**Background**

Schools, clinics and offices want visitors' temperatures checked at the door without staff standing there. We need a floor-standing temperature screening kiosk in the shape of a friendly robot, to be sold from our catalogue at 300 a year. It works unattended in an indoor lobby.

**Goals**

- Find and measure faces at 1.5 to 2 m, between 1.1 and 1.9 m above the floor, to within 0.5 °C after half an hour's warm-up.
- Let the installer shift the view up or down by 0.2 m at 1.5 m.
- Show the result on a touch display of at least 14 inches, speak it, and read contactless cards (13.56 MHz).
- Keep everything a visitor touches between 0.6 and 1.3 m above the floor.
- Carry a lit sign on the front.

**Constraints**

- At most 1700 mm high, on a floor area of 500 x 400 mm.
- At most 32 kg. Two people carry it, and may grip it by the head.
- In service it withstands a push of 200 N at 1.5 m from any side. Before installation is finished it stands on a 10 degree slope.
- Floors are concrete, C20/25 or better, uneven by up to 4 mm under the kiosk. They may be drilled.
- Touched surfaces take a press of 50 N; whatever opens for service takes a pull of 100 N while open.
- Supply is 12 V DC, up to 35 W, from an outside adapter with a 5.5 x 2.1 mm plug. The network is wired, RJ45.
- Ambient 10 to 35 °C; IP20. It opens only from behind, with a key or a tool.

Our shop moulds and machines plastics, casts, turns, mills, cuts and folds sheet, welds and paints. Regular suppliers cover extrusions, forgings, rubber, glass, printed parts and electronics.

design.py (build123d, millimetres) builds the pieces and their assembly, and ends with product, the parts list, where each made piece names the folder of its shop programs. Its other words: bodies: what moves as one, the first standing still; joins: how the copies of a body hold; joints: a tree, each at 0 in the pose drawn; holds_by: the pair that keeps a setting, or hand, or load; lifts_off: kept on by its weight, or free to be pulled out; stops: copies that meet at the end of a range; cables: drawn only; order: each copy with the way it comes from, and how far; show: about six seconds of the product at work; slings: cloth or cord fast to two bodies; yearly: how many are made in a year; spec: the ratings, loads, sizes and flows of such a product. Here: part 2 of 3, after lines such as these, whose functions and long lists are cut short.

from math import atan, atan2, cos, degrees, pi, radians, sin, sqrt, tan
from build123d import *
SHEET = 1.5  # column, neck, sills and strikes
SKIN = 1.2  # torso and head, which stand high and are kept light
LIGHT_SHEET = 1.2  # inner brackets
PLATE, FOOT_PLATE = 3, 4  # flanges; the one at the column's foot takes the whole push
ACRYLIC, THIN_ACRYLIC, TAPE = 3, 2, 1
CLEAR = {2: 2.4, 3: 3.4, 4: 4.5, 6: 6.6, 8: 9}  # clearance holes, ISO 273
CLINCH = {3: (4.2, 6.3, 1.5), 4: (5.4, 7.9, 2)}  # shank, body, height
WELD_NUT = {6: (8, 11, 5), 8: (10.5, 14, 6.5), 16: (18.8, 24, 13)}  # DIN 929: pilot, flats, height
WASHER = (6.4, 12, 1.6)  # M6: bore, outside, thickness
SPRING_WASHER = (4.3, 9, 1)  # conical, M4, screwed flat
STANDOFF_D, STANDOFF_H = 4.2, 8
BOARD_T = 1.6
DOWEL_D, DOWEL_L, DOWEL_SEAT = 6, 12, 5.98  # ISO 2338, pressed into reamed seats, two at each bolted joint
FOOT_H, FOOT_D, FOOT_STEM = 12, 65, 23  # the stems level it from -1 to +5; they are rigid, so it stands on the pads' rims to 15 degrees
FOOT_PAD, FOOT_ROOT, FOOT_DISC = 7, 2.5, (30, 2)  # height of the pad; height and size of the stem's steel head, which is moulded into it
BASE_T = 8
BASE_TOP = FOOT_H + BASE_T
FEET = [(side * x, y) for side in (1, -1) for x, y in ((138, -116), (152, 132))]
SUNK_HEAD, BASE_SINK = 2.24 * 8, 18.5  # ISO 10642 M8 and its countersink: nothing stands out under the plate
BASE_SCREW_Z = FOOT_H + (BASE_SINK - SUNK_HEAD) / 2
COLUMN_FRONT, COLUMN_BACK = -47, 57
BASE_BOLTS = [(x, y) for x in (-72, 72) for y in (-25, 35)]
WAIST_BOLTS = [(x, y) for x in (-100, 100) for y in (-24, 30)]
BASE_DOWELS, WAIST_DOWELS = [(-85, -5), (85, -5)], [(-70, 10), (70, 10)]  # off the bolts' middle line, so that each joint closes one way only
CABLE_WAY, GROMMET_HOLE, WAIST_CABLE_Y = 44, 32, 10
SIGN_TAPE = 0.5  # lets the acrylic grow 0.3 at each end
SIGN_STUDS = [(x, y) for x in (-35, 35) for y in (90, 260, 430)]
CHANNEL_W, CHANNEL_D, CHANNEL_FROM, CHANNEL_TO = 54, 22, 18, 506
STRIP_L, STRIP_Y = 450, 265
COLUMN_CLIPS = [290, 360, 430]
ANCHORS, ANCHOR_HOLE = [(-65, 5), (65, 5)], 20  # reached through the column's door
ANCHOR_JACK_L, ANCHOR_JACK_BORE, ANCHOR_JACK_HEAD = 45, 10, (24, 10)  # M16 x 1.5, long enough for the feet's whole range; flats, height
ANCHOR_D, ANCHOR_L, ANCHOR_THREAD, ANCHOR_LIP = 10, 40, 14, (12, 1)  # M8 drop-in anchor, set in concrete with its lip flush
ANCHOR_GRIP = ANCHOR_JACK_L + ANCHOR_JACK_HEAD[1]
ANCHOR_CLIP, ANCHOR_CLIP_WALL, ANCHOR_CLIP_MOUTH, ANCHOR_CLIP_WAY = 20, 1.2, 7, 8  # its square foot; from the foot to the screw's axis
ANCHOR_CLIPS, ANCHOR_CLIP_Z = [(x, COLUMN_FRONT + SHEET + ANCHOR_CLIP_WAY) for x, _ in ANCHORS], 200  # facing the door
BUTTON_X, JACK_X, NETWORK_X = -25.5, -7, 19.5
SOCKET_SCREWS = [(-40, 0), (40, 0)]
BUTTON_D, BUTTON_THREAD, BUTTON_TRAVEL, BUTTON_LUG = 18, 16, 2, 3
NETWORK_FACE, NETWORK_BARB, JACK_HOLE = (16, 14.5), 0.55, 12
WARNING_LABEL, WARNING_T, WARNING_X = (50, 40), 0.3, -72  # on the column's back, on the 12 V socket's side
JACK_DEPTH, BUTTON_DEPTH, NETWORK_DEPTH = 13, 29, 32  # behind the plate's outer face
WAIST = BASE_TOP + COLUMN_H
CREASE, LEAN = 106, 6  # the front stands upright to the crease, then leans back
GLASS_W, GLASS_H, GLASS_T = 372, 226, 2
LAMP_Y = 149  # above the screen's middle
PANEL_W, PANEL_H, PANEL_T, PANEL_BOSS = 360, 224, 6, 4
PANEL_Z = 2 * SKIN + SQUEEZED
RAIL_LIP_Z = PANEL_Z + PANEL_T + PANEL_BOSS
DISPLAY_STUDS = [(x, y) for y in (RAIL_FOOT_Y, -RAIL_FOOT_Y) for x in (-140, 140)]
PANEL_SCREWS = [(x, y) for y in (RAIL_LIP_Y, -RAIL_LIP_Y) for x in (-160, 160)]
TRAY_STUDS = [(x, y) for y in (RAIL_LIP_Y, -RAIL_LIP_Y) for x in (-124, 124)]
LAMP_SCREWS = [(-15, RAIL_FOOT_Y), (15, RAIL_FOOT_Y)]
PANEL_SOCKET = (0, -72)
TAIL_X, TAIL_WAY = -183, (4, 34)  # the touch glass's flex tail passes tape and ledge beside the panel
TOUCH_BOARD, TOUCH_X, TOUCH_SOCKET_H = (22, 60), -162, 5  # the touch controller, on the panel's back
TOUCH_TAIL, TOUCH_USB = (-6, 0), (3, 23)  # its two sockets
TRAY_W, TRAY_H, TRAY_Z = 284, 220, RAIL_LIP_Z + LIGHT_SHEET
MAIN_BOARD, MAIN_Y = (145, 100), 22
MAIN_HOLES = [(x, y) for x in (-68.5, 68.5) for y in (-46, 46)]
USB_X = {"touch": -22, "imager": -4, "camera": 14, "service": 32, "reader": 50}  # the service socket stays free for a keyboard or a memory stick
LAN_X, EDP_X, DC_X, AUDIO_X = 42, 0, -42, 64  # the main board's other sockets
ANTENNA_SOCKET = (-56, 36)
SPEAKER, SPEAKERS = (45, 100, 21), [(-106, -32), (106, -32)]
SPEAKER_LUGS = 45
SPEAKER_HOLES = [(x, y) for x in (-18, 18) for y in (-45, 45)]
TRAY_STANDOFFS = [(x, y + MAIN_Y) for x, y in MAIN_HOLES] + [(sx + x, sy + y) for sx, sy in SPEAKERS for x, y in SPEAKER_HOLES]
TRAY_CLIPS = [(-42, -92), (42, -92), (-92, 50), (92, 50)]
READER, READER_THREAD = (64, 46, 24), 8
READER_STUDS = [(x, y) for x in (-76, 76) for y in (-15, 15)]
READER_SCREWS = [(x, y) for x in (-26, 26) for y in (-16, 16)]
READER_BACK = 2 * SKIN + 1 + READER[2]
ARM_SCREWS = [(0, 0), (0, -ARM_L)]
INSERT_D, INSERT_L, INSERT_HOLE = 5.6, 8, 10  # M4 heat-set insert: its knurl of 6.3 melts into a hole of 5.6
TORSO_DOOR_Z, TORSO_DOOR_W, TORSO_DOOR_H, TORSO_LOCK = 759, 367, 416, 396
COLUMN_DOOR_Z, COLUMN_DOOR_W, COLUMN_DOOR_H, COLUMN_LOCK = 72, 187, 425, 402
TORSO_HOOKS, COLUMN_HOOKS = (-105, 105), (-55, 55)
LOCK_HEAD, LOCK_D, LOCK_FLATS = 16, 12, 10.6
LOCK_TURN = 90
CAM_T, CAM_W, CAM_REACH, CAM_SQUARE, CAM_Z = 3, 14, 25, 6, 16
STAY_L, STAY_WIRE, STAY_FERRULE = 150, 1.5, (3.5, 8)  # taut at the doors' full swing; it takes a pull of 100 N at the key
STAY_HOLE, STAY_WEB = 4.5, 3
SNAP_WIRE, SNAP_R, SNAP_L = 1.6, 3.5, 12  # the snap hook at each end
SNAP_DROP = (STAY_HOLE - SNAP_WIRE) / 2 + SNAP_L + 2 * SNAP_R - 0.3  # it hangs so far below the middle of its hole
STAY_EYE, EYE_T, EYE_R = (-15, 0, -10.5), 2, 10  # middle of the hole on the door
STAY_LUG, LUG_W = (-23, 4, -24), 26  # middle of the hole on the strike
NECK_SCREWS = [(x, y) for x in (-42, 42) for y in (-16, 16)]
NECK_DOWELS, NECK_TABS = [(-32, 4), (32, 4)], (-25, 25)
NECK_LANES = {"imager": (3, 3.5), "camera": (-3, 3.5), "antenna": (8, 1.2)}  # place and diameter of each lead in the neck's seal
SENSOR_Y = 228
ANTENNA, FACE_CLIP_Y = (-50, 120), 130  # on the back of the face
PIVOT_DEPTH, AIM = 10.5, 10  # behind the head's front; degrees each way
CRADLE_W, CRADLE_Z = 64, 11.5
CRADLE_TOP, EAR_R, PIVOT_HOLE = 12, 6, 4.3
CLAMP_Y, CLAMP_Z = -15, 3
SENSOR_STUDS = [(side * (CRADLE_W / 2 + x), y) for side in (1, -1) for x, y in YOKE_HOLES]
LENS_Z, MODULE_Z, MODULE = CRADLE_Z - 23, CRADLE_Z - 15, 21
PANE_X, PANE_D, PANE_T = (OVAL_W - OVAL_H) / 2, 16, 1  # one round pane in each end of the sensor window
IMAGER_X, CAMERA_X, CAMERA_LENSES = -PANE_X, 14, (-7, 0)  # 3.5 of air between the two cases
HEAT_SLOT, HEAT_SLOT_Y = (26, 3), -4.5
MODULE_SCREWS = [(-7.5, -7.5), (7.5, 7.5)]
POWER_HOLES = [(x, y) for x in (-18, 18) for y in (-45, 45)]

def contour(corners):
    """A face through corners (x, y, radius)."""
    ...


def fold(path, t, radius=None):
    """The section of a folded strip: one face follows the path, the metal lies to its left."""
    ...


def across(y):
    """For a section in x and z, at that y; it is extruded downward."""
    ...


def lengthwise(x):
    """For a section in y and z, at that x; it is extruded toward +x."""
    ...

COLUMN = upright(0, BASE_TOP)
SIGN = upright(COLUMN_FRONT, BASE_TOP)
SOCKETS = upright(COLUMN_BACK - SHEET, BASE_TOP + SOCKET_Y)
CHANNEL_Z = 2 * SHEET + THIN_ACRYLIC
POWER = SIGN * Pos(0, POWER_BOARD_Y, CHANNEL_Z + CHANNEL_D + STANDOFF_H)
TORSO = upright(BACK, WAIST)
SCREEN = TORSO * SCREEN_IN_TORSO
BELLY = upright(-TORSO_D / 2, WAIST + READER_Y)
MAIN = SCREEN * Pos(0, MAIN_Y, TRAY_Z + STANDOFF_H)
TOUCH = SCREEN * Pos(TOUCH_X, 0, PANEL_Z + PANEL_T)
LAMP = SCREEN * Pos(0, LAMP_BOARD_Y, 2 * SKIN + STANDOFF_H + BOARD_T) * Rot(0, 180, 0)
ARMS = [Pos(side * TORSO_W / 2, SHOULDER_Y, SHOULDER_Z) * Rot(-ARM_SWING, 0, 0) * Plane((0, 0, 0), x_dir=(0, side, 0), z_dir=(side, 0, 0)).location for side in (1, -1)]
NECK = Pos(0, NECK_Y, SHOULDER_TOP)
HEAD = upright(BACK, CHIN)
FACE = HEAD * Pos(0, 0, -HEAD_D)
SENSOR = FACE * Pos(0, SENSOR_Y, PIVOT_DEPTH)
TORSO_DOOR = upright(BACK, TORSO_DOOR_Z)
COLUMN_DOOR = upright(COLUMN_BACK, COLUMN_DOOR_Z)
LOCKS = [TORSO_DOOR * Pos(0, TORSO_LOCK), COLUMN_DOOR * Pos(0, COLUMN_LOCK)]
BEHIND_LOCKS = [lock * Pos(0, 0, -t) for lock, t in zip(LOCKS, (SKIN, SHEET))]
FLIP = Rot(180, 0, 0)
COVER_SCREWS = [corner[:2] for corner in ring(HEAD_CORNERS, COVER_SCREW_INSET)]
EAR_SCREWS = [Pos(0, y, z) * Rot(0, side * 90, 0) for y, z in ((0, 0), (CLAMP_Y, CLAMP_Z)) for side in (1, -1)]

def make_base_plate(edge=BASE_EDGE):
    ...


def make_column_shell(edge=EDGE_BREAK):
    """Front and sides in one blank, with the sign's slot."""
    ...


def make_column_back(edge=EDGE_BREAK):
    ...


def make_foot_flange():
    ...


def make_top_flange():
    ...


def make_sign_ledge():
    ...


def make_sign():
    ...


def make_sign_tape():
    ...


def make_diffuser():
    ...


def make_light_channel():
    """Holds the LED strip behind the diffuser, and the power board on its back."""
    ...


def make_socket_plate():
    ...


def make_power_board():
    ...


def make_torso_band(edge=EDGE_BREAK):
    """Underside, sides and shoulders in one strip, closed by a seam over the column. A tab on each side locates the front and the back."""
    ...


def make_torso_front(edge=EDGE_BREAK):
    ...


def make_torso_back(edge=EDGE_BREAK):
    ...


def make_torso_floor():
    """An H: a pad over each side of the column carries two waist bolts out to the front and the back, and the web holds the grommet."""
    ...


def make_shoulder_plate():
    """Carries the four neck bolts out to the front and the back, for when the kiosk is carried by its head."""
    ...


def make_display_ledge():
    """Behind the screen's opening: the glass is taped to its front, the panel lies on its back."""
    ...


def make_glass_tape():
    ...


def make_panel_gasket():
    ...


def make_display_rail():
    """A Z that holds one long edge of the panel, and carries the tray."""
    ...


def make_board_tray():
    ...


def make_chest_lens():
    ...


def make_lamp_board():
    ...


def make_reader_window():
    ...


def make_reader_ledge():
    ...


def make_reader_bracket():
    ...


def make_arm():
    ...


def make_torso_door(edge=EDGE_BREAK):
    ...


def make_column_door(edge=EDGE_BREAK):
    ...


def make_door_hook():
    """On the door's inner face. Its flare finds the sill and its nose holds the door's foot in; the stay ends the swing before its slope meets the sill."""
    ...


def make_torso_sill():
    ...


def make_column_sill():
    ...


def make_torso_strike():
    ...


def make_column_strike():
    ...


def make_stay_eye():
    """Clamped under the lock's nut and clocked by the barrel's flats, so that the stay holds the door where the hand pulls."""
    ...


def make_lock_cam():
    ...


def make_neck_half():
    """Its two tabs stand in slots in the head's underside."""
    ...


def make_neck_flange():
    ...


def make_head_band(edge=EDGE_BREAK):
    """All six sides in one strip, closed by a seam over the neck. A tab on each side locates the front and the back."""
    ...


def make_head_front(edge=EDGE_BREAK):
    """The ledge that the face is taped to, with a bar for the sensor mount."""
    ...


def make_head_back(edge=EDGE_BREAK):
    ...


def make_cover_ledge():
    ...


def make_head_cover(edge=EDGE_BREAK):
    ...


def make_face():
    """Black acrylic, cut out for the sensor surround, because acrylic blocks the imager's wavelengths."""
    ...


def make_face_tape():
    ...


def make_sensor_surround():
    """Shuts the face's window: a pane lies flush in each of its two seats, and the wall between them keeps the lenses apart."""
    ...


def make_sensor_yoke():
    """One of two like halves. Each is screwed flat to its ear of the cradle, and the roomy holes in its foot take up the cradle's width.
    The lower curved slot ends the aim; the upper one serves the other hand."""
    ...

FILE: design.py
def make_sensor_cradle():
    """Slotted between imager and camera: each sheds its heat through its own ear and yoke into the head's shell."""
    top, bottom, back = CRADLE_TOP, CLAMP_Y - EAR_R - 0.5, CRADLE_Z + SHEET
    with BuildPart() as cradle:
        section = fold([(CRADLE_W / 2, -PIVOT_DEPTH), (CRADLE_W / 2, back), (-CRADLE_W / 2, back), (-CRADLE_W / 2, -PIVOT_DEPTH)], SHEET)
        extrude(across(top) * section, top - bottom)
        ear = contour([(bottom, back, 0), (bottom, CLAMP_Z - 5.5, 3), (-3, -EAR_R, EAR_R), (4, -EAR_R, EAR_R), (top, 0, 3), (top, back, 0)])
        extrude(lengthwise(-CRADLE_W) * ear, 2 * CRADLE_W, mode=Mode.INTERSECT)
        with BuildSketch(Plane.YZ):
            with Locations((0, 0), (CLAMP_Y, CLAMP_Z)):
                Circle(CLINCH[4][0] / 2)
        extrude(amount=CRADLE_W, both=True, mode=Mode.SUBTRACT)
        with BuildSketch(Plane.XY.offset(CRADLE_Z)):
            with Locations((IMAGER_X, 0), (CAMERA_X, 0)):
                RectangleRounded(12, 7, 1)
                with Locations(*MODULE_SCREWS):
                    Circle(CLEAR[2] / 2)
            with Locations(((IMAGER_X + CAMERA_X) / 2, HEAT_SLOT_Y)):
                SlotOverall(*HEAT_SLOT, rotation=90)
        extrude(amount=SHEET, mode=Mode.SUBTRACT)
    return cradle.part


# ---------------------------------------------------------------- bought units

ON = (Align.CENTER, Align.CENTER, Align.MIN)
UNDER = (Align.CENTER, Align.CENTER, Align.MAX)


def make_foot_pad():
    with BuildPart() as pad:
        Cylinder(FOOT_D / 2, FOOT_PAD, align=ON)
        chamfer(pad.edges().group_by(Axis.Z)[-1], 3)
        fillet(pad.edges().group_by(Axis.Z)[0], 1)
        with Locations((0, 0, FOOT_ROOT)):
            Cylinder(FOOT_DISC[0] / 2, FOOT_DISC[1], align=ON, mode=Mode.SUBTRACT)
            Cylinder(8 / 2, FOOT_PAD, align=ON, mode=Mode.SUBTRACT)
    return pad.part


def make_foot_stem():
    with BuildPart() as stem:
        with Locations((0, 0, FOOT_ROOT)):
            Cylinder(FOOT_DISC[0] / 2, FOOT_DISC[1], align=ON)
            Cylinder(8 / 2, FOOT_STEM - FOOT_ROOT, align=ON)
        chamfer(stem.edges().group_by(Axis.Z)[-1], 0.6)
        with BuildSketch(Plane.XY.offset(FOOT_STEM)):
            RegularPolygon(2, 6, major_radius=False)
        extrude(amount=-4, mode=Mode.SUBTRACT)
    return stem.part


def make_anchor_jack():
    """Bridges the gap under the base, so that the anchor's screw clamps solid and doesn't dish the plate."""
    with BuildPart() as jack:
        Cylinder(16 / 2, ANCHOR_JACK_L, align=ON)
        chamfer(jack.edges().group_by(Axis.Z)[0], 1)
        with BuildSketch(Plane.XY.offset(ANCHOR_JACK_L)):
            RegularPolygon(ANCHOR_JACK_HEAD[0] / 2, 6, major_radius=False)
        extrude(amount=ANCHOR_JACK_HEAD[1])
        Hole(ANCHOR_JACK_BORE / 2)
    return jack.part


def make_floor_anchor():
    with BuildPart() as anchor:
        Cylinder(ANCHOR_D / 2, ANCHOR_L, align=UNDER)
        Cylinder(ANCHOR_LIP[0] / 2, ANCHOR_LIP[1], align=UNDER)
        Hole(8 / 2, ANCHOR_THREAD)  # M8
    return anchor.part


def make_anchor_clip():
    """Two hold each anchor screw until the kiosk is installed; its anchor is run up against them by hand."""
    with BuildPart() as clip:
        with BuildSketch():
            Circle(8 / 2 + ANCHOR_CLIP_WALL)
            with Locations((0, -ANCHOR_CLIP_WAY)):
                Rectangle(ANCHOR_CLIP, ANCHOR_CLIP_WALL, align=(Align.CENTER, Align.MIN))
                Rectangle(3 * ANCHOR_CLIP_WALL, ANCHOR_CLIP_WAY, align=(Align.CENTER, Align.MIN))
            Circle(8 / 2, mode=Mode.SUBTRACT)
            Rectangle(ANCHOR_CLIP_MOUTH, ANCHOR_CLIP_WAY, align=(Align.CENTER, Align.MIN), mode=Mode.SUBTRACT)
        extrude(amount=-ANCHOR_CLIP)
    return clip.part


def make_glass():
    with BuildPart() as glass:
        with BuildSketch():
            RectangleRounded(GLASS_W, GLASS_H, 2)
        extrude(amount=GLASS_T)
    return glass.part


def make_touch_controller():
    with BuildPart() as controller:
        Box(*TOUCH_BOARD, BOARD_T, align=ON)
        with Locations((3, -8, BOARD_T)):
            Box(9, 9, 1, align=ON)  # chip
        with Locations(TOUCH_TAIL):
            Box(4, TAIL_WAY[1] - 2, TOUCH_SOCKET_H, align=ON)
        with Locations(TOUCH_USB):
            Box(9, 4, TOUCH_SOCKET_H, align=ON)
    return controller.part


def make_lcd_panel():
    with BuildPart() as panel:
        Box(PANEL_W, PANEL_H, PANEL_T, align=ON)
        with Locations(Pos(0, PANEL_SOCKET[1], PANEL_T)):
            Box(260, 24, 2, align=ON)  # the driver board's cover
            Box(26, 8, 6, align=ON)  # eDP socket
        with Locations(*[(x, y, PANEL_T) for x, y in PANEL_SCREWS]):
            Cylinder(4, PANEL_BOSS, align=ON)
        with Locations(*[(x, y, PANEL_T + PANEL_BOSS) for x, y in PANEL_SCREWS]):
            Cylinder(3 / 2, 6, align=UNDER, mode=Mode.SUBTRACT)
    return panel.part


USB_GRIP, RJ45_GRIP = (15, 7.6, 16), (13, 10, 12)
USB_NOSE, RJ45_NOSE, USB_Z, RJ45_Z = (12, 4.5, 11), (11.7, 8, 13), 5.5, 8.4  # USB-A and 8P8C plugs
EDP_PLUG, VH_PLUG, PH_PLUG = (32, 5, 8), (7.9, 6.5, 13), (4.5, 5.8, 6.9)  # housings: 2 x 15 way, JST VHR-2N, JST PHR-2
HEADERS = {"edp": ((EDP_X, -42), EDP_PLUG), "dc": ((DC_X, -42), VH_PLUG), "left": ((-AUDIO_X, -28), PH_PLUG), "right": ((AUDIO_X, -28), PH_PLUG)}
HEADER_H, HEADER_DEPTH, CONTACT_D, GRIP = 7, 5, 1.4, 0.04
CONTACTS = {"dc": [(-1.98, 0), (1.98, 0)], "left": [(0, -1), (0, 1)], "right": [(0, -1), (0, 1)]}


def make_main_board():
    edge = MAIN_BOARD[1] / 2
    with BuildPart() as board:
        with BuildSketch():
            RectangleRounded(*MAIN_BOARD, 3)
        extrude(amount=BOARD_T)
        with Locations(*MAIN_HOLES):
            Hole(3.2 / 2)
        for x, y, size in ((0, 2, (23, 23, 2)), (-34, 10, (13, 9, 1.2)), (-34, -6, (13, 9, 1.2)), (34, 10, (13, 11.5, 1.2)), (-40, -24, (8, 8, 4)),
                           (-51, -24, (7, 7, 8)), (-44, 36, (12, 12, 2)), (-56, 8, (7, 10, 1.2))):
            with Locations((x, y, BOARD_T)):
                Box(*size, align=ON)  # processor, memory, flash, converter, radio, amplifier
        with Locations((*ANTENNA_SOCKET, BOARD_T)):
            Cylinder(1, 1.3, align=ON)  # antenna socket
        with Locations(*[(x, edge - 7, BOARD_T) for x in USB_X.values()]):
            Box(14, 14, 7.4, align=ON)
        with Locations(*[(x, edge - USB_NOSE[2] / 2, USB_Z) for x in USB_X.values()]):
            Box(USB_NOSE[0], USB_NOSE[2], USB_NOSE[1], mode=Mode.SUBTRACT)
        with Locations((LAN_X, 10.5 - edge, BOARD_T)):
            Box(16, 21, 13.5, align=ON)
        add(Pos(LAN_X, -edge, RJ45_Z) * Rot(90, 0, 0) * network_room(), mode=Mode.SUBTRACT)
        for (x, y), (w, h, _) in HEADERS.values():
            with Locations((x, y, BOARD_T)):
                Box(w + 1.6, h + 1.6, HEADER_H, align=ON)
            with Locations((x, y, BOARD_T + HEADER_H)):
                Box(w, h, HEADER_DEPTH, align=UNDER, mode=Mode.SUBTRACT)
    return board.part


def make_heat_sink():
    with BuildPart() as sink:
        Box(40, 40, 2.5, align=ON)
        with GridLocations(4.85, 0, 9, 1):
            Box(1.2, 40, 14, align=ON)
    return sink.part


def make_usb_plug():
    """The nose points to -z from the socket's mouth."""
    with BuildPart() as body:
        Box(USB_NOSE[0] + GRIP, USB_NOSE[1] + GRIP, USB_NOSE[2], align=UNDER)
        Box(*USB_GRIP, align=ON)
        chamfer(body.edges().group_by(Axis.Z)[0], 0.4)
    return body.part


def make_network_plug():
    w, h, length = RJ45_NOSE
    with BuildPart() as body:
        Box(w - 0.1, h - 0.1, length, align=UNDER)
        Box(*RJ45_GRIP, align=ON)
        chamfer(body.edges().group_by(Axis.Z)[0], 0.4)
        with BuildSketch(Plane.YZ):
            Polygon((h / 2 - 0.5, -2), (h / 2 + 0.6, -2), (h / 2 - 0.5, -7), align=None)  # latch
        extrude(amount=3, both=True)
        with Locations((0, h / 2 - 1.4, -0.5)):
            Box(w, 1, length - 3, align=UNDER, mode=Mode.SUBTRACT)
    return body.part


def network_room():
    """The room for an 8P8C plug, with the catch for its latch; the mouth is at z = 0."""
    with BuildPart() as room:
        Box(*RJ45_NOSE, align=UNDER)
        with Locations((0, RJ45_NOSE[1] / 2, -1.95)):
            Box(6.4, 1.6, 6, align=UNDER)
    return room.part


def header_plug(name):
    w, h, height = HEADERS[name][1]
    with BuildPart() as housing:
        with Locations((0, 0, -HEADER_DEPTH)):
            Box(w + GRIP, h + GRIP, height, align=ON)
        chamfer(housing.edges().group_by(Axis.Z)[0], 0.4)
        for pole in CONTACTS.get(name, []):
            with Locations(pole):
                Hole(CONTACT_D / 2)
    return housing.part


def crimp_contact(housing):
    with BuildPart() as contact:
        with Locations((0, 0, -HEADER_DEPTH)):
            Cylinder((CONTACT_D + GRIP) / 2, housing[2], align=ON)
    return contact.part


def make_speaker():
    w, h, d = SPEAKER
    with BuildPart() as speaker:
        with BuildSketch():
            RectangleRounded(w, h, 4)
        extrude(amount=2)
        Box(w, h - 20, d, align=ON)
        with Locations((0, -19, d), (0, 19, d)):
            Cone(6, 16, 4, align=UNDER, mode=Mode.SUBTRACT)  # driver and passive radiator
        with Locations((0, SPEAKER_LUGS, 0)):
            Box(10, 5, 8, align=ON)  # terminals
        with Locations(*SPEAKER_HOLES):
            Hole(CLEAR[3] / 2)
    return speaker.part


def make_reader():
    w, h, d = READER
    with BuildPart() as reader:
        with BuildSketch():
            RectangleRounded(w, h, 4)
        extrude(amount=-d)
        Box(12, 6, 4, align=ON)  # USB socket
        with Locations(*READER_SCREWS):
            Cylinder(3 / 2, READER_THREAD, align=UNDER, mode=Mode.SUBTRACT)
    return reader.part


def sensor_module(lenses, diameter):
    with BuildPart() as module:
        with Locations((0, 0, MODULE_Z)):
            Box(MODULE, MODULE, CRADLE_Z - MODULE_Z, align=ON)
        with Locations((0, 0, CRADLE_Z)):
            Box(9, 4, 4, align=ON)  # USB socket
            with Locations(*MODULE_SCREWS):
                Cylinder(2 / 2, 5, align=UNDER, mode=Mode.SUBTRACT)
        with Locations(*[(x, 0, LENS_Z) for x in lenses]):
            Cylinder(diameter / 2, MODULE_Z - LENS_Z, align=ON)
            Cone(diameter / 2 - 1, diameter / 4, 1, align=ON, mode=Mode.SUBTRACT)
    return module.part


def make_thermal_imager():
    return sensor_module([0], 12)


def make_camera():
    return sensor_module(CAMERA_LENSES, 6.5)


def make_pane():
    with BuildPart() as pane:
        Cylinder(PANE_D / 2, PANE_T, align=ON)
    return pane.part


def make_antenna():
    with BuildPart() as film:
        Box(46, 16, 0.4, align=ON)
        Box(6, 3, 1.6, align=ON)  # solder pad
    return film.part


def make_led_strip():
    with BuildPart() as strip:
        Box(10, STRIP_L, 0.6, align=UNDER)
        with GridLocations(0, STRIP_L / 27, 1, 27):
            Box(5, 5, 2.2, align=UNDER)
    return strip.part


def make_lock_barrel():
    with BuildPart() as barrel:
        with BuildSketch():
            Circle(LOCK_D / 2)
            Rectangle(LOCK_FLATS, 2 * LOCK_D, mode=Mode.INTERSECT)
        extrude(amount=-15)
        Cone(LOCK_HEAD / 2, LOCK_HEAD / 2 - 1, 2, align=ON)
        Hole(8.1 / 2)
        with Locations((0, 0, 1)):
            Cylinder(10.1 / 2, 1, align=ON, mode=Mode.SUBTRACT)
        with BuildSketch(Plane.XY.offset(-14)):  # the quarter turn that the plug's lug runs in
            Polygon((-1, -1), (6, -1), (6, 6), (-1, 6), align=None)
            Circle(4.9, mode=Mode.INTERSECT)
        extrude(amount=3, mode=Mode.SUBTRACT)
    return barrel.part


def make_lock_plug():
    with BuildPart() as key_plug:
        with Locations((0, 0, 2)):
            Cylinder(8 / 2, 2 + CAM_Z, align=UNDER)
            Cylinder(10 / 2, 0.95, align=UNDER)
            Box(1.4, 6, 7, align=UNDER, mode=Mode.SUBTRACT)  # keyway
        with Locations((0, 0, -CAM_Z)):
            Cylinder(10.4 / 2, CAM_Z - 15.05, align=ON)
            Box(CAM_SQUARE, CAM_SQUARE, CAM_T - 0.2, align=UNDER)
        with Locations((2.35, 0, -12.5)):
            Box(4.7, 2, 2.6)  # lug
        with Locations((0, 0, -CAM_Z - CAM_T)):
            Cylinder(4 / 2, 9, align=ON, mode=Mode.SUBTRACT)
    return key_plug.part


def make_stay_hook():
    """A snap hook that hangs in a hole at the origin, whose axis is x; its gate is not drawn."""
    with BuildPart() as hook:
        with BuildSketch(mode=Mode.PRIVATE) as loop:
            with Locations((0, SNAP_L / 2 + SNAP_R - SNAP_DROP)):
                SlotCenterToCenter(SNAP_L, 2 * SNAP_R, rotation=90)
        path = loop.sketch.wire()
        with BuildSketch(Plane(path @ 0, z_dir=path % 0)):
            Circle(SNAP_WIRE / 2)
        sweep(path=path)
        with Locations(Pos(0, -SNAP_DROP) * Rot(90, 0, 0)):
            Cylinder(STAY_FERRULE[0] / 2, STAY_FERRULE[1], align=ON)
        with Locations(Pos(0, -SNAP_DROP - 2) * Rot(90, 0, 0)):
            Cylinder(STAY_WIRE / 2, STAY_FERRULE[1], align=ON, mode=Mode.SUBTRACT)
    return hook.part


def make_door_stay():
    """The rope between the two hooks, as it hangs behind the shut door."""
    ends = [Vector(hole) - Vector(0, SNAP_DROP + 2) for hole in (STAY_EYE, STAY_LUG)]
    span = Vector(ends[1].X - ends[0].X, 0, ends[1].Z - ends[0].Z).length
    level = (STAY_EYE[1] + STAY_LUG[1] - STAY_HOLE + pi * span / 2 - STAY_L) / 2
    lows = [Vector(end.X, level, end.Z) for end in ends]
    with BuildPart() as stay:
        with BuildLine() as rope:
            Line(ends[0], lows[0])
            ThreePointArc(lows[0], (lows[0] + lows[1]) / 2 - Vector(0, span / 2), lows[1])
            Line(lows[1], ends[1])
        with BuildSketch(Plane(ends[0], z_dir=(0, -1, 0))):
            Circle(STAY_WIRE / 2)
        sweep(path=rope.wire())
    return stay.part


def make_button_body():
    with BuildPart() as body:
        Cone(BUTTON_D / 2, BUTTON_D / 2 - 0.5, 2, align=ON)
        Cylinder(BUTTON_THREAD / 2, 22, align=UNDER)
        with Locations((-BUTTON_LUG, 0, -BUTTON_DEPTH), (BUTTON_LUG, 0, -BUTTON_DEPTH)):
            Box(0.5, 2.8, 8, align=ON)  # solder lugs
        with Locations((0, 0, -8)):
            Cylinder(13.1 / 2, 10, align=ON, mode=Mode.SUBTRACT)
            Cylinder(14.1 / 2, 1 + BUTTON_TRAVEL, align=ON, mode=Mode.SUBTRACT)
    return body.part


def make_button_cap():
    with BuildPart() as cap:
        with Locations((0, 0, BUTTON_TRAVEL - 8)):
            Cylinder(13 / 2, 9, align=ON)
            Cylinder(14 / 2, 1, align=ON)
        chamfer(cap.edges().group_by(Axis.Z)[-1], 0.4)
    return cap.part


def make_dc_jack():
    with BuildPart() as jack:
        Cylinder(10 / 2, 2, align=ON)
        Cylinder(8 / 2, 8, align=UNDER)
        Cylinder(6.5 / 2, JACK_DEPTH, align=UNDER)
        with BuildSketch(Plane.XY.offset(2)):
            Circle(5.6 / 2)
            Circle(2 / 2, mode=Mode.SUBTRACT)
        extrude(amount=-10, mode=Mode.SUBTRACT)
    return jack.part


def make_network_socket():
    """An RJ45 coupler that snaps into the socket plate from inside."""
    w, h = NETWORK_FACE
    with BuildPart() as coupler:
        with Locations((0, 0, 2)):
            Box(w, h, NETWORK_DEPTH + 2, align=UNDER)
        with Locations((0, 0, -SHEET)):
            Box(w, h + 3, 3, align=UNDER)
        with BuildSketch(Plane.XZ):
            Polygon((-w / 2 - NETWORK_BARB, 0), (w / 2 + NETWORK_BARB, 0), (w / 2, 2), (-w / 2, 2), align=None)  # barbs
        extrude(amount=3, both=True)
        with Locations((-w / 2 + 1.2, 0, 2), (w / 2 - 1.2, 0, 2)):
            Box(0.8, 8, 12, align=UNDER, mode=Mode.SUBTRACT)
        add([Pos(0, 0, 2) * network_room(), Pos(0, 0, -NETWORK_DEPTH) * FLIP * network_room()], mode=Mode.SUBTRACT)
    return coupler.part


def make_warning_label():
    with BuildPart() as label:
        with BuildSketch():
            RectangleRounded(*WARNING_LABEL, 3)
        extrude(amount=WARNING_T)
    return label.part


def make_grommet():
    with BuildPart() as grommet:
        with Locations((0, 0, -2)):
            Cylinder(GROMMET_HOLE / 2 + 2, PLATE + 4, align=ON)
        Hole(GROMMET_HOLE / 2 - 3)
        fillet(grommet.edges().filter_by(GeomType.CIRCLE), 0.9)
        with BuildSketch():
            Circle(GROMMET_HOLE)
            Circle(GROMMET_HOLE / 2, mode=Mode.SUBTRACT)
        extrude(amount=PLATE, mode=Mode.SUBTRACT)
    return grommet.part


def make_neck_seal():
    """A split grommet whose membrane closes round the three leads and keeps the torso's warm air from the imager; the split is not drawn."""
    with BuildPart() as seal:
        add(make_grommet())
        Cylinder(GROMMET_HOLE / 2 - 2, PLATE / 2, align=ON)
        for x, d in NECK_LANES.values():
            with Locations((x, 0)):
                Hole(d / 2)
    return seal.part


def make_cable_clip():
    with BuildPart() as clip:
        Box(26, 14, 1.5, align=ON)
        extrude(across(4) * fold([(12, 1), (12, 11.5), (-11, 11.5), (-11, 3.5)], 1.2), 8)
    return clip.part


# ---------------------------------------------------------------- standard fasteners

def screw(d, length, head_d, head_h, key=None, dome=True):
    with BuildPart() as body:
        Cylinder(d / 2, length, align=UNDER)
        chamfer(body.edges().group_by(Axis.Z)[0], 0.12 * d)
        Cylinder(head_d / 2, head_h, align=ON)
        fillet(body.edges().group_by(Axis.Z)[-1], (0.8 if dome else 0.1) * head_h)
        with BuildSketch(Plane.XY.offset(head_h)):
            if key:
                RegularPolygon(key / 2, 6, major_radius=False)
            else:
                Rectangle(0.5 * head_d, 0.2 * d)
                Rectangle(0.2 * d, 0.5 * head_d)
        extrude(amount=-0.55 * head_h, mode=Mode.SUBTRACT)
    return body.part


def sunk_screw(d, length, head_d, key):
    with BuildPart() as body:
        Cylinder(d / 2, length, align=UNDER)
        chamfer(body.edges().group_by(Axis.Z)[0], 0.12 * d)
        Cone(d / 2, head_d / 2, (head_d - d) / 2, align=UNDER)
        with BuildSketch():
            RegularPolygon(key / 2, 6, major_radius=False)
        extrude(amount=-0.4 * d, mode=Mode.SUBTRACT)
    return body.part


def nut(d, flats, height, flange=0, pilot=0):
    with BuildPart() as body:
        with BuildSketch():
            RegularPolygon(flats / 2, 6, major_radius=False)
        extrude(amount=height)
        if flange:
            Cylinder(flange / 2, 0.2 * height, align=ON)
        if pilot:
            Cylinder(pilot / 2, 0.8, align=UNDER)
        Hole(d / 2)
    return body.part


def tube(bore, outside, height):
    with BuildPart() as body:
        Cylinder(outside / 2, height, align=ON)
        Hole(bore / 2)
    return body.part


def clinch_nut(d):
    shank, outside, height = CLINCH[d]
    with BuildPart() as body:
        Cylinder(outside / 2, height, align=ON)
        Cylinder(shank / 2, 0.9, align=UNDER)
        Hole(d / 2)
    return body.part


def stud(d, length):
    with BuildPart() as body:
        Cylinder(d / 2, length, align=ON)
        chamfer(body.edges().group_by(Axis.Z)[-1], 0.12 * d)
    return body.part


def make_dowel():
    with BuildPart() as body:
        Cylinder(DOWEL_D / 2, DOWEL_L, align=ON)
        chamfer(body.edges().filter_by(GeomType.CIRCLE), 0.6)
    return body.part


def make_insert():
    with BuildPart() as body:
        Cylinder(INSERT_D / 2, INSERT_L, align=UNDER)
        Hole(4 / 2)
    return body.part


def at(place, points, z=0, turn=Location()):
    """One place for each point, at that z of the frame."""
    return [place * Pos(x, y, z) * turn for x, y in points]


if __name__ == "__main__":
    WORLD = Location()
    pad, stem = make_foot_pad(), make_foot_stem()
    anchor_jack, anchor, anchor_clip = make_anchor_jack(), make_floor_anchor(), make_anchor_clip()

    arm, hook, neck_half, rail, speaker = make_arm(), make_door_hook(), make_neck_half(), make_display_rail(), make_speaker()
    barrel, key_plug, cam, eye, stay = make_lock_barrel(), make_lock_plug(), make_lock_cam(), make_stay_eye(), make_door_stay()
    stay_hook, clip, insert, dowel, yoke = make_stay_hook(), make_cable_clip(), make_insert(), make_dowel(), make_sensor_yoke()
    button_m3, button_m4, sunk_m8 = screw(3, 6, 5.7, 1.65, 2), screw(4, 8, 7.6, 2.2, 2.5), sunk_screw(8, 20, SUNK_HEAD, 5)
    cap_m4, cap_m6, cap_m8 = screw(4, 8, 7, 4, 3, False), screw(6, 16, 10, 6, 5, False), screw(8, 65, 13, 8, 6, False)
    pan_m2, pan_m3, long_m3, pan_m4 = screw(2, 5, 4, 1.6), screw(3, 6, 5.6, 2.4), screw(3, 8, 5.6, 2.4), screw(4, 8, 8, 3.1)
    flange_m3, flange_m4, thin_m8, lock_nut = nut(3, 5.5, 3.7, flange=8), nut(4, 7, 4.6, flange=10), nut(8, 13, 4), nut(LOCK_D, 15, 3)
    weld_nut = {d: nut(d, flats, height, pilot=pilot) for d, (pilot, flats, height) in WELD_NUT.items()}
    washer, spring_washer = tube(*WASHER), tube(*SPRING_WASHER)
    clinch = {d: clinch_nut(d) for d in CLINCH}
    stud_m3, stud_m4, standoff = stud(3, 10), stud(4, 10), tube(3, STANDOFF_D, STANDOFF_H)
    usb_plug, lan_plug, speaker_plug = make_usb_plug(), make_network_plug(), header_plug("left")
    vh_contact, ph_contact = crimp_contact(VH_PLUG), crimp_contact(PH_PLUG)
    assembly = Compound(children=[
        Pos(0, 0, FOOT_H) * make_base_plate(),  # Base plate-1
        *[p * pad for p in at(WORLD, FEET)],  # Foot pad
        *[p * stem for p in at(WORLD, FEET)],  # Foot stem
        *[p * thin_m8 for p in at(WORLD, FEET, FOOT_H, FLIP)],  # Foot nut
        *[p * sunk_m8 for p in at(WORLD, BASE_BOLTS, BASE_SCREW_Z, FLIP)],  # Base screw
        *[p * dowel for p in at(WORLD, BASE_DOWELS, BASE_TOP - DOWEL_L / 2)],  # Dowel
        COLUMN * make_column_shell(),  # Column shell-1
        COLUMN * Pos(0, 0, COLUMN_BACK - SHEET) * make_column_back(),  # Column back-1
        Pos(0, 0, BASE_TOP) * make_foot_flange(),  # Foot flange-1
        *[p * weld_nut[8] for p in at(WORLD, BASE_BOLTS, BASE_TOP + FOOT_PLATE)],  # Weld nut M8
        *[p * weld_nut[16] for p in at(WORLD, ANCHORS, BASE_TOP + FOOT_PLATE)],  # Weld nut M16
        *[p * anchor_jack for p in at(WORLD, ANCHORS, FOOT_H)],  # Anchor jack
        *[p * anchor_clip for drop in (0, ANCHOR_GRIP - ANCHOR_CLIP) for p in at(WORLD, ANCHOR_CLIPS, ANCHOR_CLIP_Z - drop)],  # Anchor clip
        *[p * cap_m8 for p in at(WORLD, ANCHOR_CLIPS, ANCHOR_CLIP_Z)],  # Anchor screw
        *[p * anchor for p in at(WORLD, ANCHOR_CLIPS, ANCHOR_CLIP_Z - ANCHOR_GRIP)],  # Floor anchor
        Pos(0, 0, WAIST - PLATE) * make_top_flange(),  # Top flange-1
        *[p * weld_nut[6] for p in at(WORLD, WAIST_BOLTS, WAIST - PLATE, FLIP)],  # Weld nut M6
        *[p * dowel for p in at(WORLD, WAIST_DOWELS, WAIST - PLATE)],  # Dowel
        COLUMN_DOOR * make_column_sill(),  # Column sill-1
        COLUMN_DOOR * Pos(0, COLUMN_DOOR_H) * make_column_strike(),  # Column strike-1
        SIGN * Pos(0, 0, SHEET) * make_sign_ledge(),  # Sign ledge-1
        *[p * stud_m3 for p in at(SIGN, SIGN_STUDS, SHEET)],  # Sign stud
        SIGN * Pos(0, 0, SHEET - SIGN_TAPE) * make_sign_tape(),  # Sign tape-1
        SIGN * Pos(0, 0, SHEET - SIGN_TAPE - ACRYLIC) * make_sign(),  # Sign-1
        SIGN * Pos(0, 0, 2 * SHEET) * make_diffuser(),  # Diffuser-1
        SIGN * Pos(0, 0, CHANNEL_Z) * make_light_channel(),  # Light channel-1
        *[p * flange_m3 for p in at(SIGN, SIGN_STUDS, CHANNEL_Z + LIGHT_SHEET)],  # Channel nut
        SIGN * Pos(0, STRIP_Y, CHANNEL_Z + CHANNEL_D) * make_led_strip(),  # LED strip-1
        *[p * standoff for p in at(POWER, POWER_HOLES, -STANDOFF_H)],  # Power standoff
        POWER * make_power_board(),  # Power board-1
        *[p * pan_m3 for p in at(POWER, POWER_HOLES, BOARD_T)],  # Power board screw
        *[SIGN * Pos(0, y, CHANNEL_Z + CHANNEL_D + LIGHT_SHEET) * clip for y in COLUMN_CLIPS],  # Cable clip
        SOCKETS * make_socket_plate(),  # Socket plate-1
        *[p * clinch[3] for p in at(SOCKETS, SOCKET_SCREWS, -SHEET, FLIP)],  # Socket clinch nut
        *[p * button_m3 for p in at(SOCKETS, SOCKET_SCREWS, SHEET)],  # Socket screw
        SOCKETS * Pos(BUTTON_X, 0) * make_button_body(),  # Power button-1
        SOCKETS * Pos(BUTTON_X, 0) * make_button_cap(),  # Button cap-1
        SOCKETS * Pos(BUTTON_X, 0, -SHEET) * FLIP * Rot(0, 0, 30) * nut(BUTTON_THREAD, 19, 3),  # Button nut-1
        SOCKETS * Pos(JACK_X, 0) * make_dc_jack(),  # DC jack-1
        SOCKETS * Pos(JACK_X, 0, -SHEET) * FLIP * Rot(0, 0, 30) * thin_m8,  # Jack nut-1
        SOCKETS * Pos(NETWORK_X, 0) * make_network_socket(),  # Network socket-1
        SOCKETS * Pos(NETWORK_X, 0, -NETWORK_DEPTH) * FLIP * lan_plug,  # Network plug-1
        SOCKETS * Pos(WARNING_X, 0, SHEET) * make_warning_label(),  # Warning label-1
        COLUMN_DOOR * make_column_door(),  # Column door-1
        TORSO * make_torso_band(),  # Torso band-1
        TORSO * make_torso_front(),  # Torso front-1
        TORSO * make_torso_back(),  # Torso back-1
        Pos(0, 0, WAIST + SKIN) * make_torso_floor(),  # Torso floor-1
        *[p * washer for p in at(WORLD, WAIST_BOLTS, WAIST + SKIN + PLATE)],  # Waist washer
        *[p * cap_m6 for p in at(WORLD, WAIST_BOLTS, WAIST + SKIN + PLATE + WASHER[2])],  # Waist screw
        Pos(0, WAIST_CABLE_Y, WAIST + SKIN) * make_grommet(),  # Grommet-1
        TORSO_DOOR * make_torso_sill(),  # Torso sill-1
        TORSO_DOOR * Pos(0, TORSO_DOOR_H) * make_torso_strike(),  # Torso strike-1
        TORSO_DOOR * make_torso_door(),  # Torso door-1
        *[door * Pos(x, 0, -t) * hook for door, t, hooks in ((TORSO_DOOR, SKIN, TORSO_HOOKS), (COLUMN_DOOR, SHEET, COLUMN_HOOKS)) for x in hooks],  # Door hook
        *[p * barrel for p in LOCKS],  # Lock barrel
        *[p * key_plug for p in LOCKS],  # Lock plug
        *[p * eye for p in BEHIND_LOCKS],  # Stay eye
        *[p * stay for p in BEHIND_LOCKS],  # Door stay
        *[p * hang * stay_hook for p in BEHIND_LOCKS for hang in (Pos(STAY_EYE), Pos(STAY_LUG) * Rot(0, 90, 0))],  # Stay hook
        *[p * Pos(0, 0, -EYE_T) * FLIP * lock_nut for p in BEHIND_LOCKS],  # Lock nut
        *[p * Pos(0, 0, -CAM_Z) * Rot(0, 0, -LOCK_TURN) * cam for p in LOCKS],  # Lock cam
        *[p * Pos(0, 0, -CAM_Z - CAM_T) * FLIP * spring_washer for p in LOCKS],  # Cam washer
        *[p * Pos(0, 0, -CAM_Z - CAM_T - SPRING_WASHER[2]) * FLIP * pan_m4 for p in LOCKS],  # Cam screw
        *[p * arm for p in ARMS],  # Arm
        *[p * insert for side in ARMS for p in at(side, ARM_SCREWS, 0, FLIP)],  # Arm insert
        *[p * button_m4 for side in ARMS for p in at(side, ARM_SCREWS, -SKIN, FLIP)],  # Arm screw
        SCREEN * Pos(0, 0, SKIN) * make_display_ledge(),  # Display ledge-1
        *[p * stud_m4 for p in at(SCREEN, DISPLAY_STUDS, SKIN)],  # Display stud
        SCREEN * Pos(0, 0, SKIN - TAPE) * make_glass_tape(),  # Glass tape-1
        SCREEN * Pos(0, 0, SKIN - TAPE - GLASS_T) * make_glass(),  # Glass-1
        SCREEN * Pos(0, LAMP_Y, SKIN - THIN_ACRYLIC) * make_chest_lens(),  # Chest lens-1
        SCREEN * Pos(0, 0, 2 * SKIN) * make_panel_gasket(),  # Panel gasket-1
        SCREEN * Pos(0, 0, PANEL_Z) * make_lcd_panel(),  # LCD panel-1
        TOUCH * make_touch_controller(),  # Touch controller-1
        *[SCREEN * Rot(0, 0, turn) * rail for turn in (0, 180)],  # Display rail
        *[p * pan_m3 for p in at(SCREEN, PANEL_SCREWS, TRAY_Z)],  # Panel screw
        *[p * flange_m4 for p in at(SCREEN, DISPLAY_STUDS, 2 * SKIN + LIGHT_SHEET)],  # Display nut
        *[p * standoff for p in at(SCREEN, LAMP_SCREWS, 2 * SKIN)],  # Lamp standoff
        LAMP * make_lamp_board(),  # Lamp board-1
        *[p * pan_m3 for p in at(SCREEN, LAMP_SCREWS, 2 * SKIN + STANDOFF_H + BOARD_T)],  # Lamp screw
        *[p * stud_m4 for p in at(SCREEN, TRAY_STUDS, RAIL_LIP_Z)],  # Tray stud
        SCREEN * Pos(0, 0, TRAY_Z) * make_board_tray(),  # Board tray-1
        *[p * flange_m4 for p in at(SCREEN, TRAY_STUDS, TRAY_Z + LIGHT_SHEET)],  # Tray nut
        *[p * standoff for p in at(SCREEN, TRAY_STANDOFFS, TRAY_Z)],  # Tray standoff
        *[p * clip for p in at(SCREEN, TRAY_CLIPS, TRAY_Z + LIGHT_SHEET)],  # Cable clip
        MAIN * make_main_board(),  # Main board-1
        MAIN * Pos(0, 2, BOARD_T + 2) * make_heat_sink(),  # Heat sink-1
        *[p * pan_m3 for p in at(MAIN, MAIN_HOLES, BOARD_T)],  # Main board screw
        *[MAIN * Pos(x, MAIN_BOARD[1] / 2, USB_Z) * Rot(-90, 0, 0) * usb_plug for use, x in USB_X.items() if use != "service"],  # USB plug
        MAIN * Pos(LAN_X, -MAIN_BOARD[1] / 2, RJ45_Z) * Rot(90, 0, 0) * lan_plug,  # Network plug-2
        MAIN * Pos(*HEADERS["edp"][0], BOARD_T + HEADER_H) * header_plug("edp"),  # Panel plug-1
        MAIN * Pos(*HEADERS["dc"][0], BOARD_T + HEADER_H) * header_plug("dc"),  # Supply plug-1
        *[MAIN * Pos(*HEADERS[side][0], BOARD_T + HEADER_H) * speaker_plug for side in ("left", "right")],  # Speaker plug
        *[p * vh_contact for p in at(MAIN * Pos(*HEADERS["dc"][0]), CONTACTS["dc"], BOARD_T + HEADER_H)],  # Supply contact
        *[p * ph_contact for side in ("left", "right") for p in at(MAIN * Pos(*HEADERS[side][0]), CONTACTS[side], BOARD_T + HEADER_H)],  # Speaker contact
        *[p * speaker for p in at(SCREEN, SPEAKERS, TRAY_Z + STANDOFF_H)],  # Speaker
        *[p * pan_m3 for p in at(SCREEN, TRAY_STANDOFFS[4:], TRAY_Z + STANDOFF_H + 2)],  # Speaker screw
        BELLY * Pos(0, 0, SKIN) * make_reader_ledge(),  # Reader ledge-1
        *[p * stud_m4 for p in at(BELLY, READER_STUDS, SKIN)],  # Reader stud
        BELLY * Pos(0, 0, SKIN - THIN_ACRYLIC) * make_reader_window(),  # Reader window-1
        BELLY * make_reader_bracket(),  # Reader bracket-1
        *[p * flange_m4 for p in at(BELLY, READER_STUDS, 2 * SKIN + LIGHT_SHEET)],  # Reader nut
        BELLY * Pos(0, 0, READER_BACK) * make_reader(),  # Card reader-1
        *[p * long_m3 for p in at(BELLY, READER_SCREWS, READER_BACK + LIGHT_SHEET)],  # Reader screw
        *[NECK * Rot(0, 0, turn) * neck_half for turn in (0, 180)],  # Neck half
        NECK * make_neck_flange(),  # Neck flange-1
        *[p * weld_nut[6] for p in at(NECK, NECK_SCREWS, PLATE)],  # Weld nut M6
        *[p * dowel for p in at(NECK, NECK_DOWELS, PLATE, FLIP)],  # Dowel
        NECK * Pos(0, 0, -SKIN) * make_shoulder_plate(),  # Shoulder plate-1
        *[p * washer for p in at(NECK, NECK_SCREWS, -SKIN - PLATE, FLIP)],  # Neck washer
        *[p * cap_m6 for p in at(NECK, NECK_SCREWS, -SKIN - PLATE - WASHER[2], FLIP)],  # Neck screw
        NECK * make_neck_seal(),  # Neck seal-1
        HEAD * make_head_band(),  # Head band-1
        FACE * make_head_front(),  # Head front-1
        HEAD * make_head_back(),  # Head back-1
        HEAD * Pos(0, 0, -SKIN) * make_cover_ledge(),  # Cover ledge-1
        *[p * clinch[3] for p in at(HEAD, COVER_SCREWS, -2 * SKIN, FLIP)],  # Cover clinch nut
        HEAD * make_head_cover(),  # Head cover-1
        *[p * button_m3 for p in at(HEAD, COVER_SCREWS)],  # Cover screw
        FACE * Pos(0, 0, -TAPE) * make_face_tape(),  # Face tape-1
        FACE * Pos(0, 0, -TAPE - ACRYLIC) * make_face(),  # Face-1
        FACE * Pos(0, SENSOR_Y, -TAPE) * make_sensor_surround(),  # Sensor surround-1
        FACE * Pos(-PANE_X, SENSOR_Y, -TAPE - ACRYLIC) * make_pane(),  # Imager pane-1
        FACE * Pos(PANE_X, SENSOR_Y, -TAPE - ACRYLIC) * make_pane(),  # Camera pane-1
        FACE * Pos(*ANTENNA, -TAPE) * make_antenna(),  # Antenna-1
        FACE * Pos(0, FACE_CLIP_Y, -TAPE) * clip,  # Cable clip
        *[p * stud_m4 for p in at(SENSOR, SENSOR_STUDS, -PIVOT_DEPTH)],  # Sensor stud
        *[SENSOR * Rot(0, 0, turn) * Pos(CRADLE_W / 2, 0) * yoke for turn in (0, 180)],  # Sensor yoke
        *[p * flange_m4 for p in at(SENSOR, SENSOR_STUDS, SKIN + SHEET - PIVOT_DEPTH)],  # Yoke nut
        SENSOR * make_sensor_cradle(),  # Sensor cradle-1
        *[SENSOR * p * Pos(0, 0, CRADLE_W / 2 - SHEET) * FLIP * clinch[4] for p in EAR_SCREWS],  # Cradle clinch nut
        *[SENSOR * p * Pos(0, 0, CRADLE_W / 2 + SHEET) * spring_washer for p in EAR_SCREWS],  # Aim washer
        *[SENSOR * p * Pos(0, 0, CRADLE_W / 2 + SHEET + SPRING_WASHER[2]) * cap_m4 for p in EAR_SCREWS],  # Aim screw
        SENSOR * Pos(IMAGER_X, 0) * make_thermal_imager(),  # Thermal imager-1
        SENSOR * Pos(CAMERA_X, 0) * make_camera(),  # Camera-1
        *[p * pan_m2 for x in (IMAGER_X, CAMERA_X) for p in at(SENSOR * Pos(x, 0), MODULE_SCREWS, CRADLE_Z + SHEET)],  # Module screw
    ])


# ---------------------------------------------------------------- the product

def all_of(name, last, first=1):
    return [f"{name}-{k}" for k in range(first, last + 1)]


def point(place, x=0, y=0, z=0):
    return [round(v, 3) for v in (place * Pos(x, y, z)).position]


def made(material, finish, name):
    return {"folder": name.lower().replace(" ", "_"), "material": material, "finish": finish}


def thread(male, d, pitch, start, end, x=0, y=0):
    return {"male": male, "d": d, "pitch": pitch, "from": [x, y, start], "to": [x, y, end]}


def put(names, way=None, travel=20):
    step = {"put": [names] if isinstance(names, str) else names}
    return step | {"from": way, "travel": travel} if way else step


def by_door(names, way, travel):
    """Brought in through the open back, then moved into place."""
    return {"put": names, "path": [[travel * v for v in way], [0, 140, 0]]}


def group(name, *steps):
    return {"group": name, "steps": list(steps)}


def joined(names, to, how):
    return [[name, to, how] for name in names]


def lead(d, finish, corners, starts_on="frame"):
    """A cable along straight runs between corners, each rounded to three diameters or more."""
    corners = [Vector(c) for c in corners]
    runs = [b - a for a, b in zip(corners, corners[1:])]
    room = [run.length * (0.93 if k in (0, len(runs) - 1) else 0.49) for k, run in enumerate(runs)]
    headings = [run.normalized() for run in runs]
    way = [(corners[0], headings[0])]
    for k, corner in enumerate(corners[1:-1]):
        reach = min(max(5 * d, 12), room[k], room[k + 1])
        way += [(corner - headings[k] * reach, headings[k]), (corner + headings[k + 1] * reach, headings[k + 1])]
    way.append((corners[-1], headings[-1]))
    through = [[starts_on if k < 2 else "frame", [round(v, 2) for v in spot], [round(v, 3) for v in heading]] for k, (spot, heading) in enumerate(way)]
    return {"d": d, "finish": finish, "through": through}


WHITE, BLACK = "#f1f2f4 paint", "black plastic"
UP, DOWN, REAR, FRONT, RIGHT, LEFT = [0, 0, 1], [0, 0, -1], [0, 1, 0], [0, -1, 0], [1, 0, 0], [-1, 0, 0]
BEHIND = [0, cos(radians(LEAN)), -sin(radians(LEAN))]  # square to the screen
BEFORE = [-v for v in BEHIND]
SCREEN_TOP = [0, sin(radians(LEAN)), cos(radians(LEAN))]
THROUGH_DOOR = [[20 * v for v in BEHIND], [0, 0, -48], [0, 140, 0]]

BODY_STEEL = ["Column shell", "Column back", "Column sill", "Column strike", "Column door", "Sign ledge", "Light channel", "Torso band", "Torso front", "Torso back",
              "Torso sill", "Torso strike", "Torso door", "Door hook", "Display ledge", "Reader ledge", "Neck half", "Head band", "Head front", "Head back", "Cover ledge", "Head cover"]
PLATE_STEEL = ["Base plate", "Foot flange", "Top flange", "Torso floor", "Shoulder plate", "Neck flange"]
INNER_STEEL = ["Display rail", "Board tray", "Reader bracket", "Socket plate", "Lock cam", "Stay eye"]
INLAYS = {"Face": "#050706 plastic", "Sign": "#050706 translucent plastic", "Diffuser": "#f4f4f4 translucent plastic", "Chest lens": "#2f9bf5 translucent plastic",
          "Reader window": "#e2e3ee plastic"}
STANDARD = {
    "ISO4035 M8": ["Foot nut"], "ISO4035 M8x1": ["Jack nut"], "ISO10642 M8x20": ["Base screw"], "ISO7380 M4x8": ["Arm screw"],
    "ISO2338 6x12": ["Dowel"], "ISO7045 M4x8": ["Cam screw"], "ISO7045 M2x5": ["Module screw"],
    "ISO7045 M3x6": ["Power board screw", "Panel screw", "Lamp screw", "Main board screw", "Speaker screw"], "ISO7045 M3x8": ["Reader screw"],
    "CLINCH M3": ["Socket clinch nut", "Cover clinch nut"], "CLINCH M4": ["Cradle clinch nut"],
    "STUD M3x10": ["Sign stud"], "STUD M4x10": ["Display stud", "Tray stud", "Reader stud", "Sensor stud"],
    "STANDOFF M3x8": ["Power standoff", "Lamp standoff", "Tray standoff"],
}
FLANGE_NUT = {"bought": "serrated flange nut M4", "material": "steel", "finish": "zinc steel", "threads": [thread(False, 4, 0.7, 0, 4.6)]}
CAM_LOCK = {"bought": "quarter-turn cam lock M12 with key detent", "material": "zinc", "finish": "black paint"}
BUTTON = {"bought": "latching push button switch 16 mm, 12 V 5 A", "material": "PA6", "finish": BLACK}
SEMS_M6 = {"bought": "socket cap screw M6x16 with captive plain washer, ISO 10644", "material": "steel", "finish": "zinc steel"}
SEMS_M4 = {"bought": "socket cap screw M4x8 with captive conical lock washer, DIN 6900", "material": "steel", "finish": "zinc steel"}
LANYARD = {"bought": "wire rope lanyard 1.5 x 150 with two snap hooks", "finish": "stainless steel"}
MODULE_THREADS = [thread(False, 2, 0.4, CRADLE_Z, CRADLE_Z - 5, x, y) for x, y in MODULE_SCREWS]

pieces = {
    **{name: made("steel DC01", WHITE, name) for name in BODY_STEEL},
    **{name: made("mild steel S235", WHITE, name) for name in PLATE_STEEL},
    **{name: made("galvanised steel DX51D", "zinc steel", name) for name in INNER_STEEL},
    **{name: made("aluminium 5052-H32", "aluminium", name) for name in ("Sensor yoke", "Sensor cradle")},
    **{name: made("acrylic", finish, name) for name, finish in INLAYS.items()},
    **{name: made("foam", "black foam", name) for name in ("Glass tape", "Panel gasket", "Face tape", "Sign tape")},
    **{name: made("FR4", "green plastic", name) for name in ("Power board", "Lamp board")},
    "Arm": made("ABS", "#121315 plastic", "Arm"),
    "Sensor surround": made("PA12", "#3a3d3f plastic", "Sensor surround"),
    **{name: {"bought": standard} for standard, names in STANDARD.items() for name in names},
    **{name: {"bought": "ISO7380 M3x6", "finish": "blackened steel"} for name in ("Socket screw", "Cover screw")},
    "Cam washer": {"bought": "conical lock washer DIN 6796 M4", "material": "spring steel", "finish": "zinc steel"},
    **{name: SEMS_M6 | {"threads": [thread(True, 6, 1, 0, -16)]} for name in ("Waist screw", "Neck screw")},
    **{name: SEMS_M6 for name in ("Waist washer", "Neck washer")},
    "Aim screw": SEMS_M4 | {"threads": [thread(True, 4, 0.7, 0, -8)]},
    "Aim washer": SEMS_M4 | {"material": "spring steel"},
    **{name: FLANGE_NUT for name in ("Display nut", "Tray nut", "Reader nut", "Yoke nut")},
    "Channel nut": FLANGE_NUT | {"bought": "serrated flange nut M3", "threads": [thread(False, 3, 0.5, 0, 3.7)]},
    **{f"Weld nut M{d}": {"bought": f"weld nut DIN 929 M{d}", "material": "mild steel S235", "finish": "steel", "threads": [thread(False, d, pitch, -0.8, WELD_NUT[d][2])]}
       for d, pitch in ((6, 1), (8, 1.25), (16, 1.5))},
    "Arm insert": {"bought": "knurled heat-set insert M4 x 8, for a 5.6 hole", "material": "brass C360", "finish": "brass", "threads": [thread(False, 4, 0.7, 0, -INSERT_L)]},
    "Door stay": LANYARD | {"material": "steel wire rope", "grams": 2},
    "Stay hook": LANYARD | {"material": "stainless steel 304", "grams": 1},
    "Foot pad": {"bought": "fixed-stem levelling foot 65 mm, M8 x 16", "material": "PA6", "finish": "#1560b8 plastic", "grams": 24},
    "Foot stem": {"bought": "fixed-stem levelling foot 65 mm, M8 x 16", "material": "steel", "finish": "zinc steel", "grams": 18, "threads": [thread(True, 8, 1.25, FOOT_PAD, FOOT_STEM)]},
    # A drop of thread lock keeps each jack up in transit; a 24 socket frees it.
    "Anchor jack": {"bought": "hollow levelling screw M16x1.5 x 45, bore 10, fitted with low-strength thread lock", "material": "steel", "finish": "zinc steel",
                    "threads": [thread(True, 16, 1.5, ANCHOR_JACK_L, 0)]},
    "Floor anchor": {"bought": "lipped drop-in anchor M8 x 40, for a 10 hole, approved for single fixings in cracked concrete", "material": "steel", "finish": "zinc steel", "threads": [thread(False, 8, 1.25, 0, -ANCHOR_THREAD)]},
    "Anchor screw": {"bought": "ISO4762 M8x65", "finish": "zinc steel"},
    "Anchor clip": {"bought": "adhesive C-clip for 8 mm", "material": "PA6", "finish": BLACK, "grams": 1},
    "Lock barrel": CAM_LOCK | {"threads": [thread(True, LOCK_D, 1, 0, -15)]},
    "Lock plug": CAM_LOCK | {"threads": [thread(False, 4, 0.7, 0.2 - CAM_Z - CAM_T, 9 - CAM_Z - CAM_T)]},
    "Lock nut": {"bought": "panel nut M12x1", "material": "steel", "finish": "zinc steel", "threads": [thread(False, LOCK_D, 1, 0, 3)]},
    "Power button": BUTTON | {"grams": 12, "threads": [thread(True, BUTTON_THREAD, 1, 0, -14)]},
    "Button cap": BUTTON | {"grams": 2},
    "Button nut": {"bought": "panel nut M16x1", "material": "steel", "finish": "zinc steel", "threads": [thread(False, BUTTON_THREAD, 1, 0, 3)]},
    "DC jack": {"bought": "JACK 5.5x2.1", "finish": BLACK},
    "Network socket": {"bought": "RJ45 panel coupler, snap-in", "material": "PC", "finish": BLACK, "grams": 9},
    "Warning label": {"bought": "laminated self-adhesive label 50 x 40, printed: Can tip over. Bolt to the floor before use", "material": "PET", "finish": "#f2c200 plastic", "grams": 1},
    "Network plug": {"bought": "RJ45 plug", "material": "PC", "finish": "#3563b5 plastic", "grams": 3},
    "USB plug": {"bought": "USB-A plug", "material": "PVC", "finish": BLACK, "grams": 5},
    "Panel plug": {"bought": "eDP plug, 30 way", "material": "PA6", "finish": BLACK, "grams": 2},
    "Supply plug": {"bought": "JST VH plug, 2 way", "material": "PA6", "finish": "white plastic", "grams": 1},
    "Speaker plug": {"bought": "JST PH plug, 2 way", "material": "PA6", "finish": "white plastic", "grams": 1},
    "Supply contact": {"bought": "JST VH crimp contact", "material": "phosphor bronze", "finish": "tin", "grams": 0.2},
    "Speaker contact": {"bought": "JST PH crimp contact", "material": "phosphor bronze", "finish": "tin", "grams": 0.1},
    "Glass": {"bought": "toughened capacitive touch glass 372 x 226 x 2, with flex tail", "material": "glass", "finish": "clear", "grams": 420},
    "Touch controller": {"bought": "self-adhesive capacitive touch controller board, USB 5 V 0.5 W", "material": "FR4", "finish": "#17703c plastic", "grams": 8},
    "LCD panel": {"bought": "LCD panel 15.6 inch 1920 x 1080, eDP, 12 V 9 W", "material": "steel", "finish": "#1f2f78 plastic", "grams": 900,
                  "threads": [thread(False, 3, 0.5, PANEL_T + PANEL_BOSS, PANEL_T + PANEL_BOSS - 6, x, y) for x, y in PANEL_SCREWS]},
    "Main board": {"bought": "Android main board, quad core 1.8 GHz, 2 GB, 8 GB, 12 V 8 W", "material": "FR4", "finish": "#17703c plastic", "grams": 120},
    "Heat sink": {"bought": "heat sink 40 x 40 x 14 with thermal tape", "material": "aluminium 6063-T6", "finish": "black paint", "grams": 24},
    "Speaker": {"bought": "boxed speaker 100 x 45, 4 ohm 3 W", "material": "ABS", "finish": BLACK, "grams": 65},
    "Card reader": {"bought": "contactless card reader module 13.56 MHz, USB 5 V 1 W", "material": "ABS", "finish": "white plastic", "grams": 60,
                    "threads": [thread(False, 3, 0.5, 0, -READER_THREAD, x, y) for x, y in READER_SCREWS]},
    "Thermal imager": {"bought": "thermal imager module 80 x 64, 55 degrees, USB 5 V 0.5 W", "material": "aluminium 6061-T6", "finish": "#55595c paint", "grams": 18, "threads": MODULE_THREADS},
    "Camera": {"bought": "two-lens camera module 2 MP, USB 5 V 1 W", "material": "aluminium 6061-T6", "finish": "#44484a paint", "grams": 14, "threads": MODULE_THREADS},
    "Imager pane": {"bought": "silicon infrared window 16 x 1, coated for 8 to 14 um", "material": "silicon", "finish": "#5b6268 translucent plastic", "grams": 0.5},
    "Camera pane": {"bought": "grey cover glass 16 x 1, anti-reflection coated", "material": "glass", "finish": "#4a5154 translucent plastic", "grams": 0.5},
    "Antenna": {"bought": "adhesive film antenna 2.4 GHz", "material": "PET", "finish": "#17703c plastic", "grams": 1},
    "LED strip": {"bought": "adhesive LED strip 450 mm, 12 V 5 W", "material": "FR4", "finish": "white plastic", "grams": 12},
    "Grommet": {"bought": "rubber grommet for a 32 mm hole", "material": "rubber", "finish": "black rubber", "grams": 3},
    "Neck seal": {"bought": "split membrane grommet for a 32 mm hole", "material": "rubber", "finish": "black rubber", "grams": 4},
    "Cable clip": {"bought": "adhesive cable clip", "material": "PA6", "finish": BLACK, "grams": 1},
}
pieces["Base plate"]["threads"] = [thread(False, 8, 1.25, BASE_T, 0, x, y) for x, y in FEET]

WIRED_PLUGS = {"Supply plug-1": all_of("Supply contact", 2), "Speaker plug-1": all_of("Speaker contact", 2), "Speaker plug-2": all_of("Speaker contact", 4, 3)}

joins = [
    # TIG seams, ground flush before coating
    *joined(["Column back-1", "Foot flange-1", "Top flange-1"], "Column shell-1", "weld"),
    *joined(["Foot flange-1", "Top flange-1"], "Column back-1", "weld"),
    *joined(["Torso front-1", "Torso back-1"], "Torso band-1", "weld"),
    *joined(["Head front-1", "Head back-1", *all_of("Neck half", 2)], "Head band-1", "weld"),
    *joined(["Neck half-2", "Neck flange-1"], "Neck half-1", "weld"),
    ["Neck flange-1", "Neck half-2", "weld"],

    # TIG fillets of 1.2 across both ends of each pad, laid before the front and the back go on
    ["Torso floor-1", "Torso band-1", "weld"],
    # spot and projection welds
    ["Shoulder plate-1", "Torso band-1", "weld"],
    ["Sign ledge-1", "Column shell-1", "weld"],
    *joined(["Column sill-1", "Column strike-1"], "Column back-1", "weld"),
    *joined(["Display ledge-1", "Reader ledge-1"], "Torso front-1", "weld"),
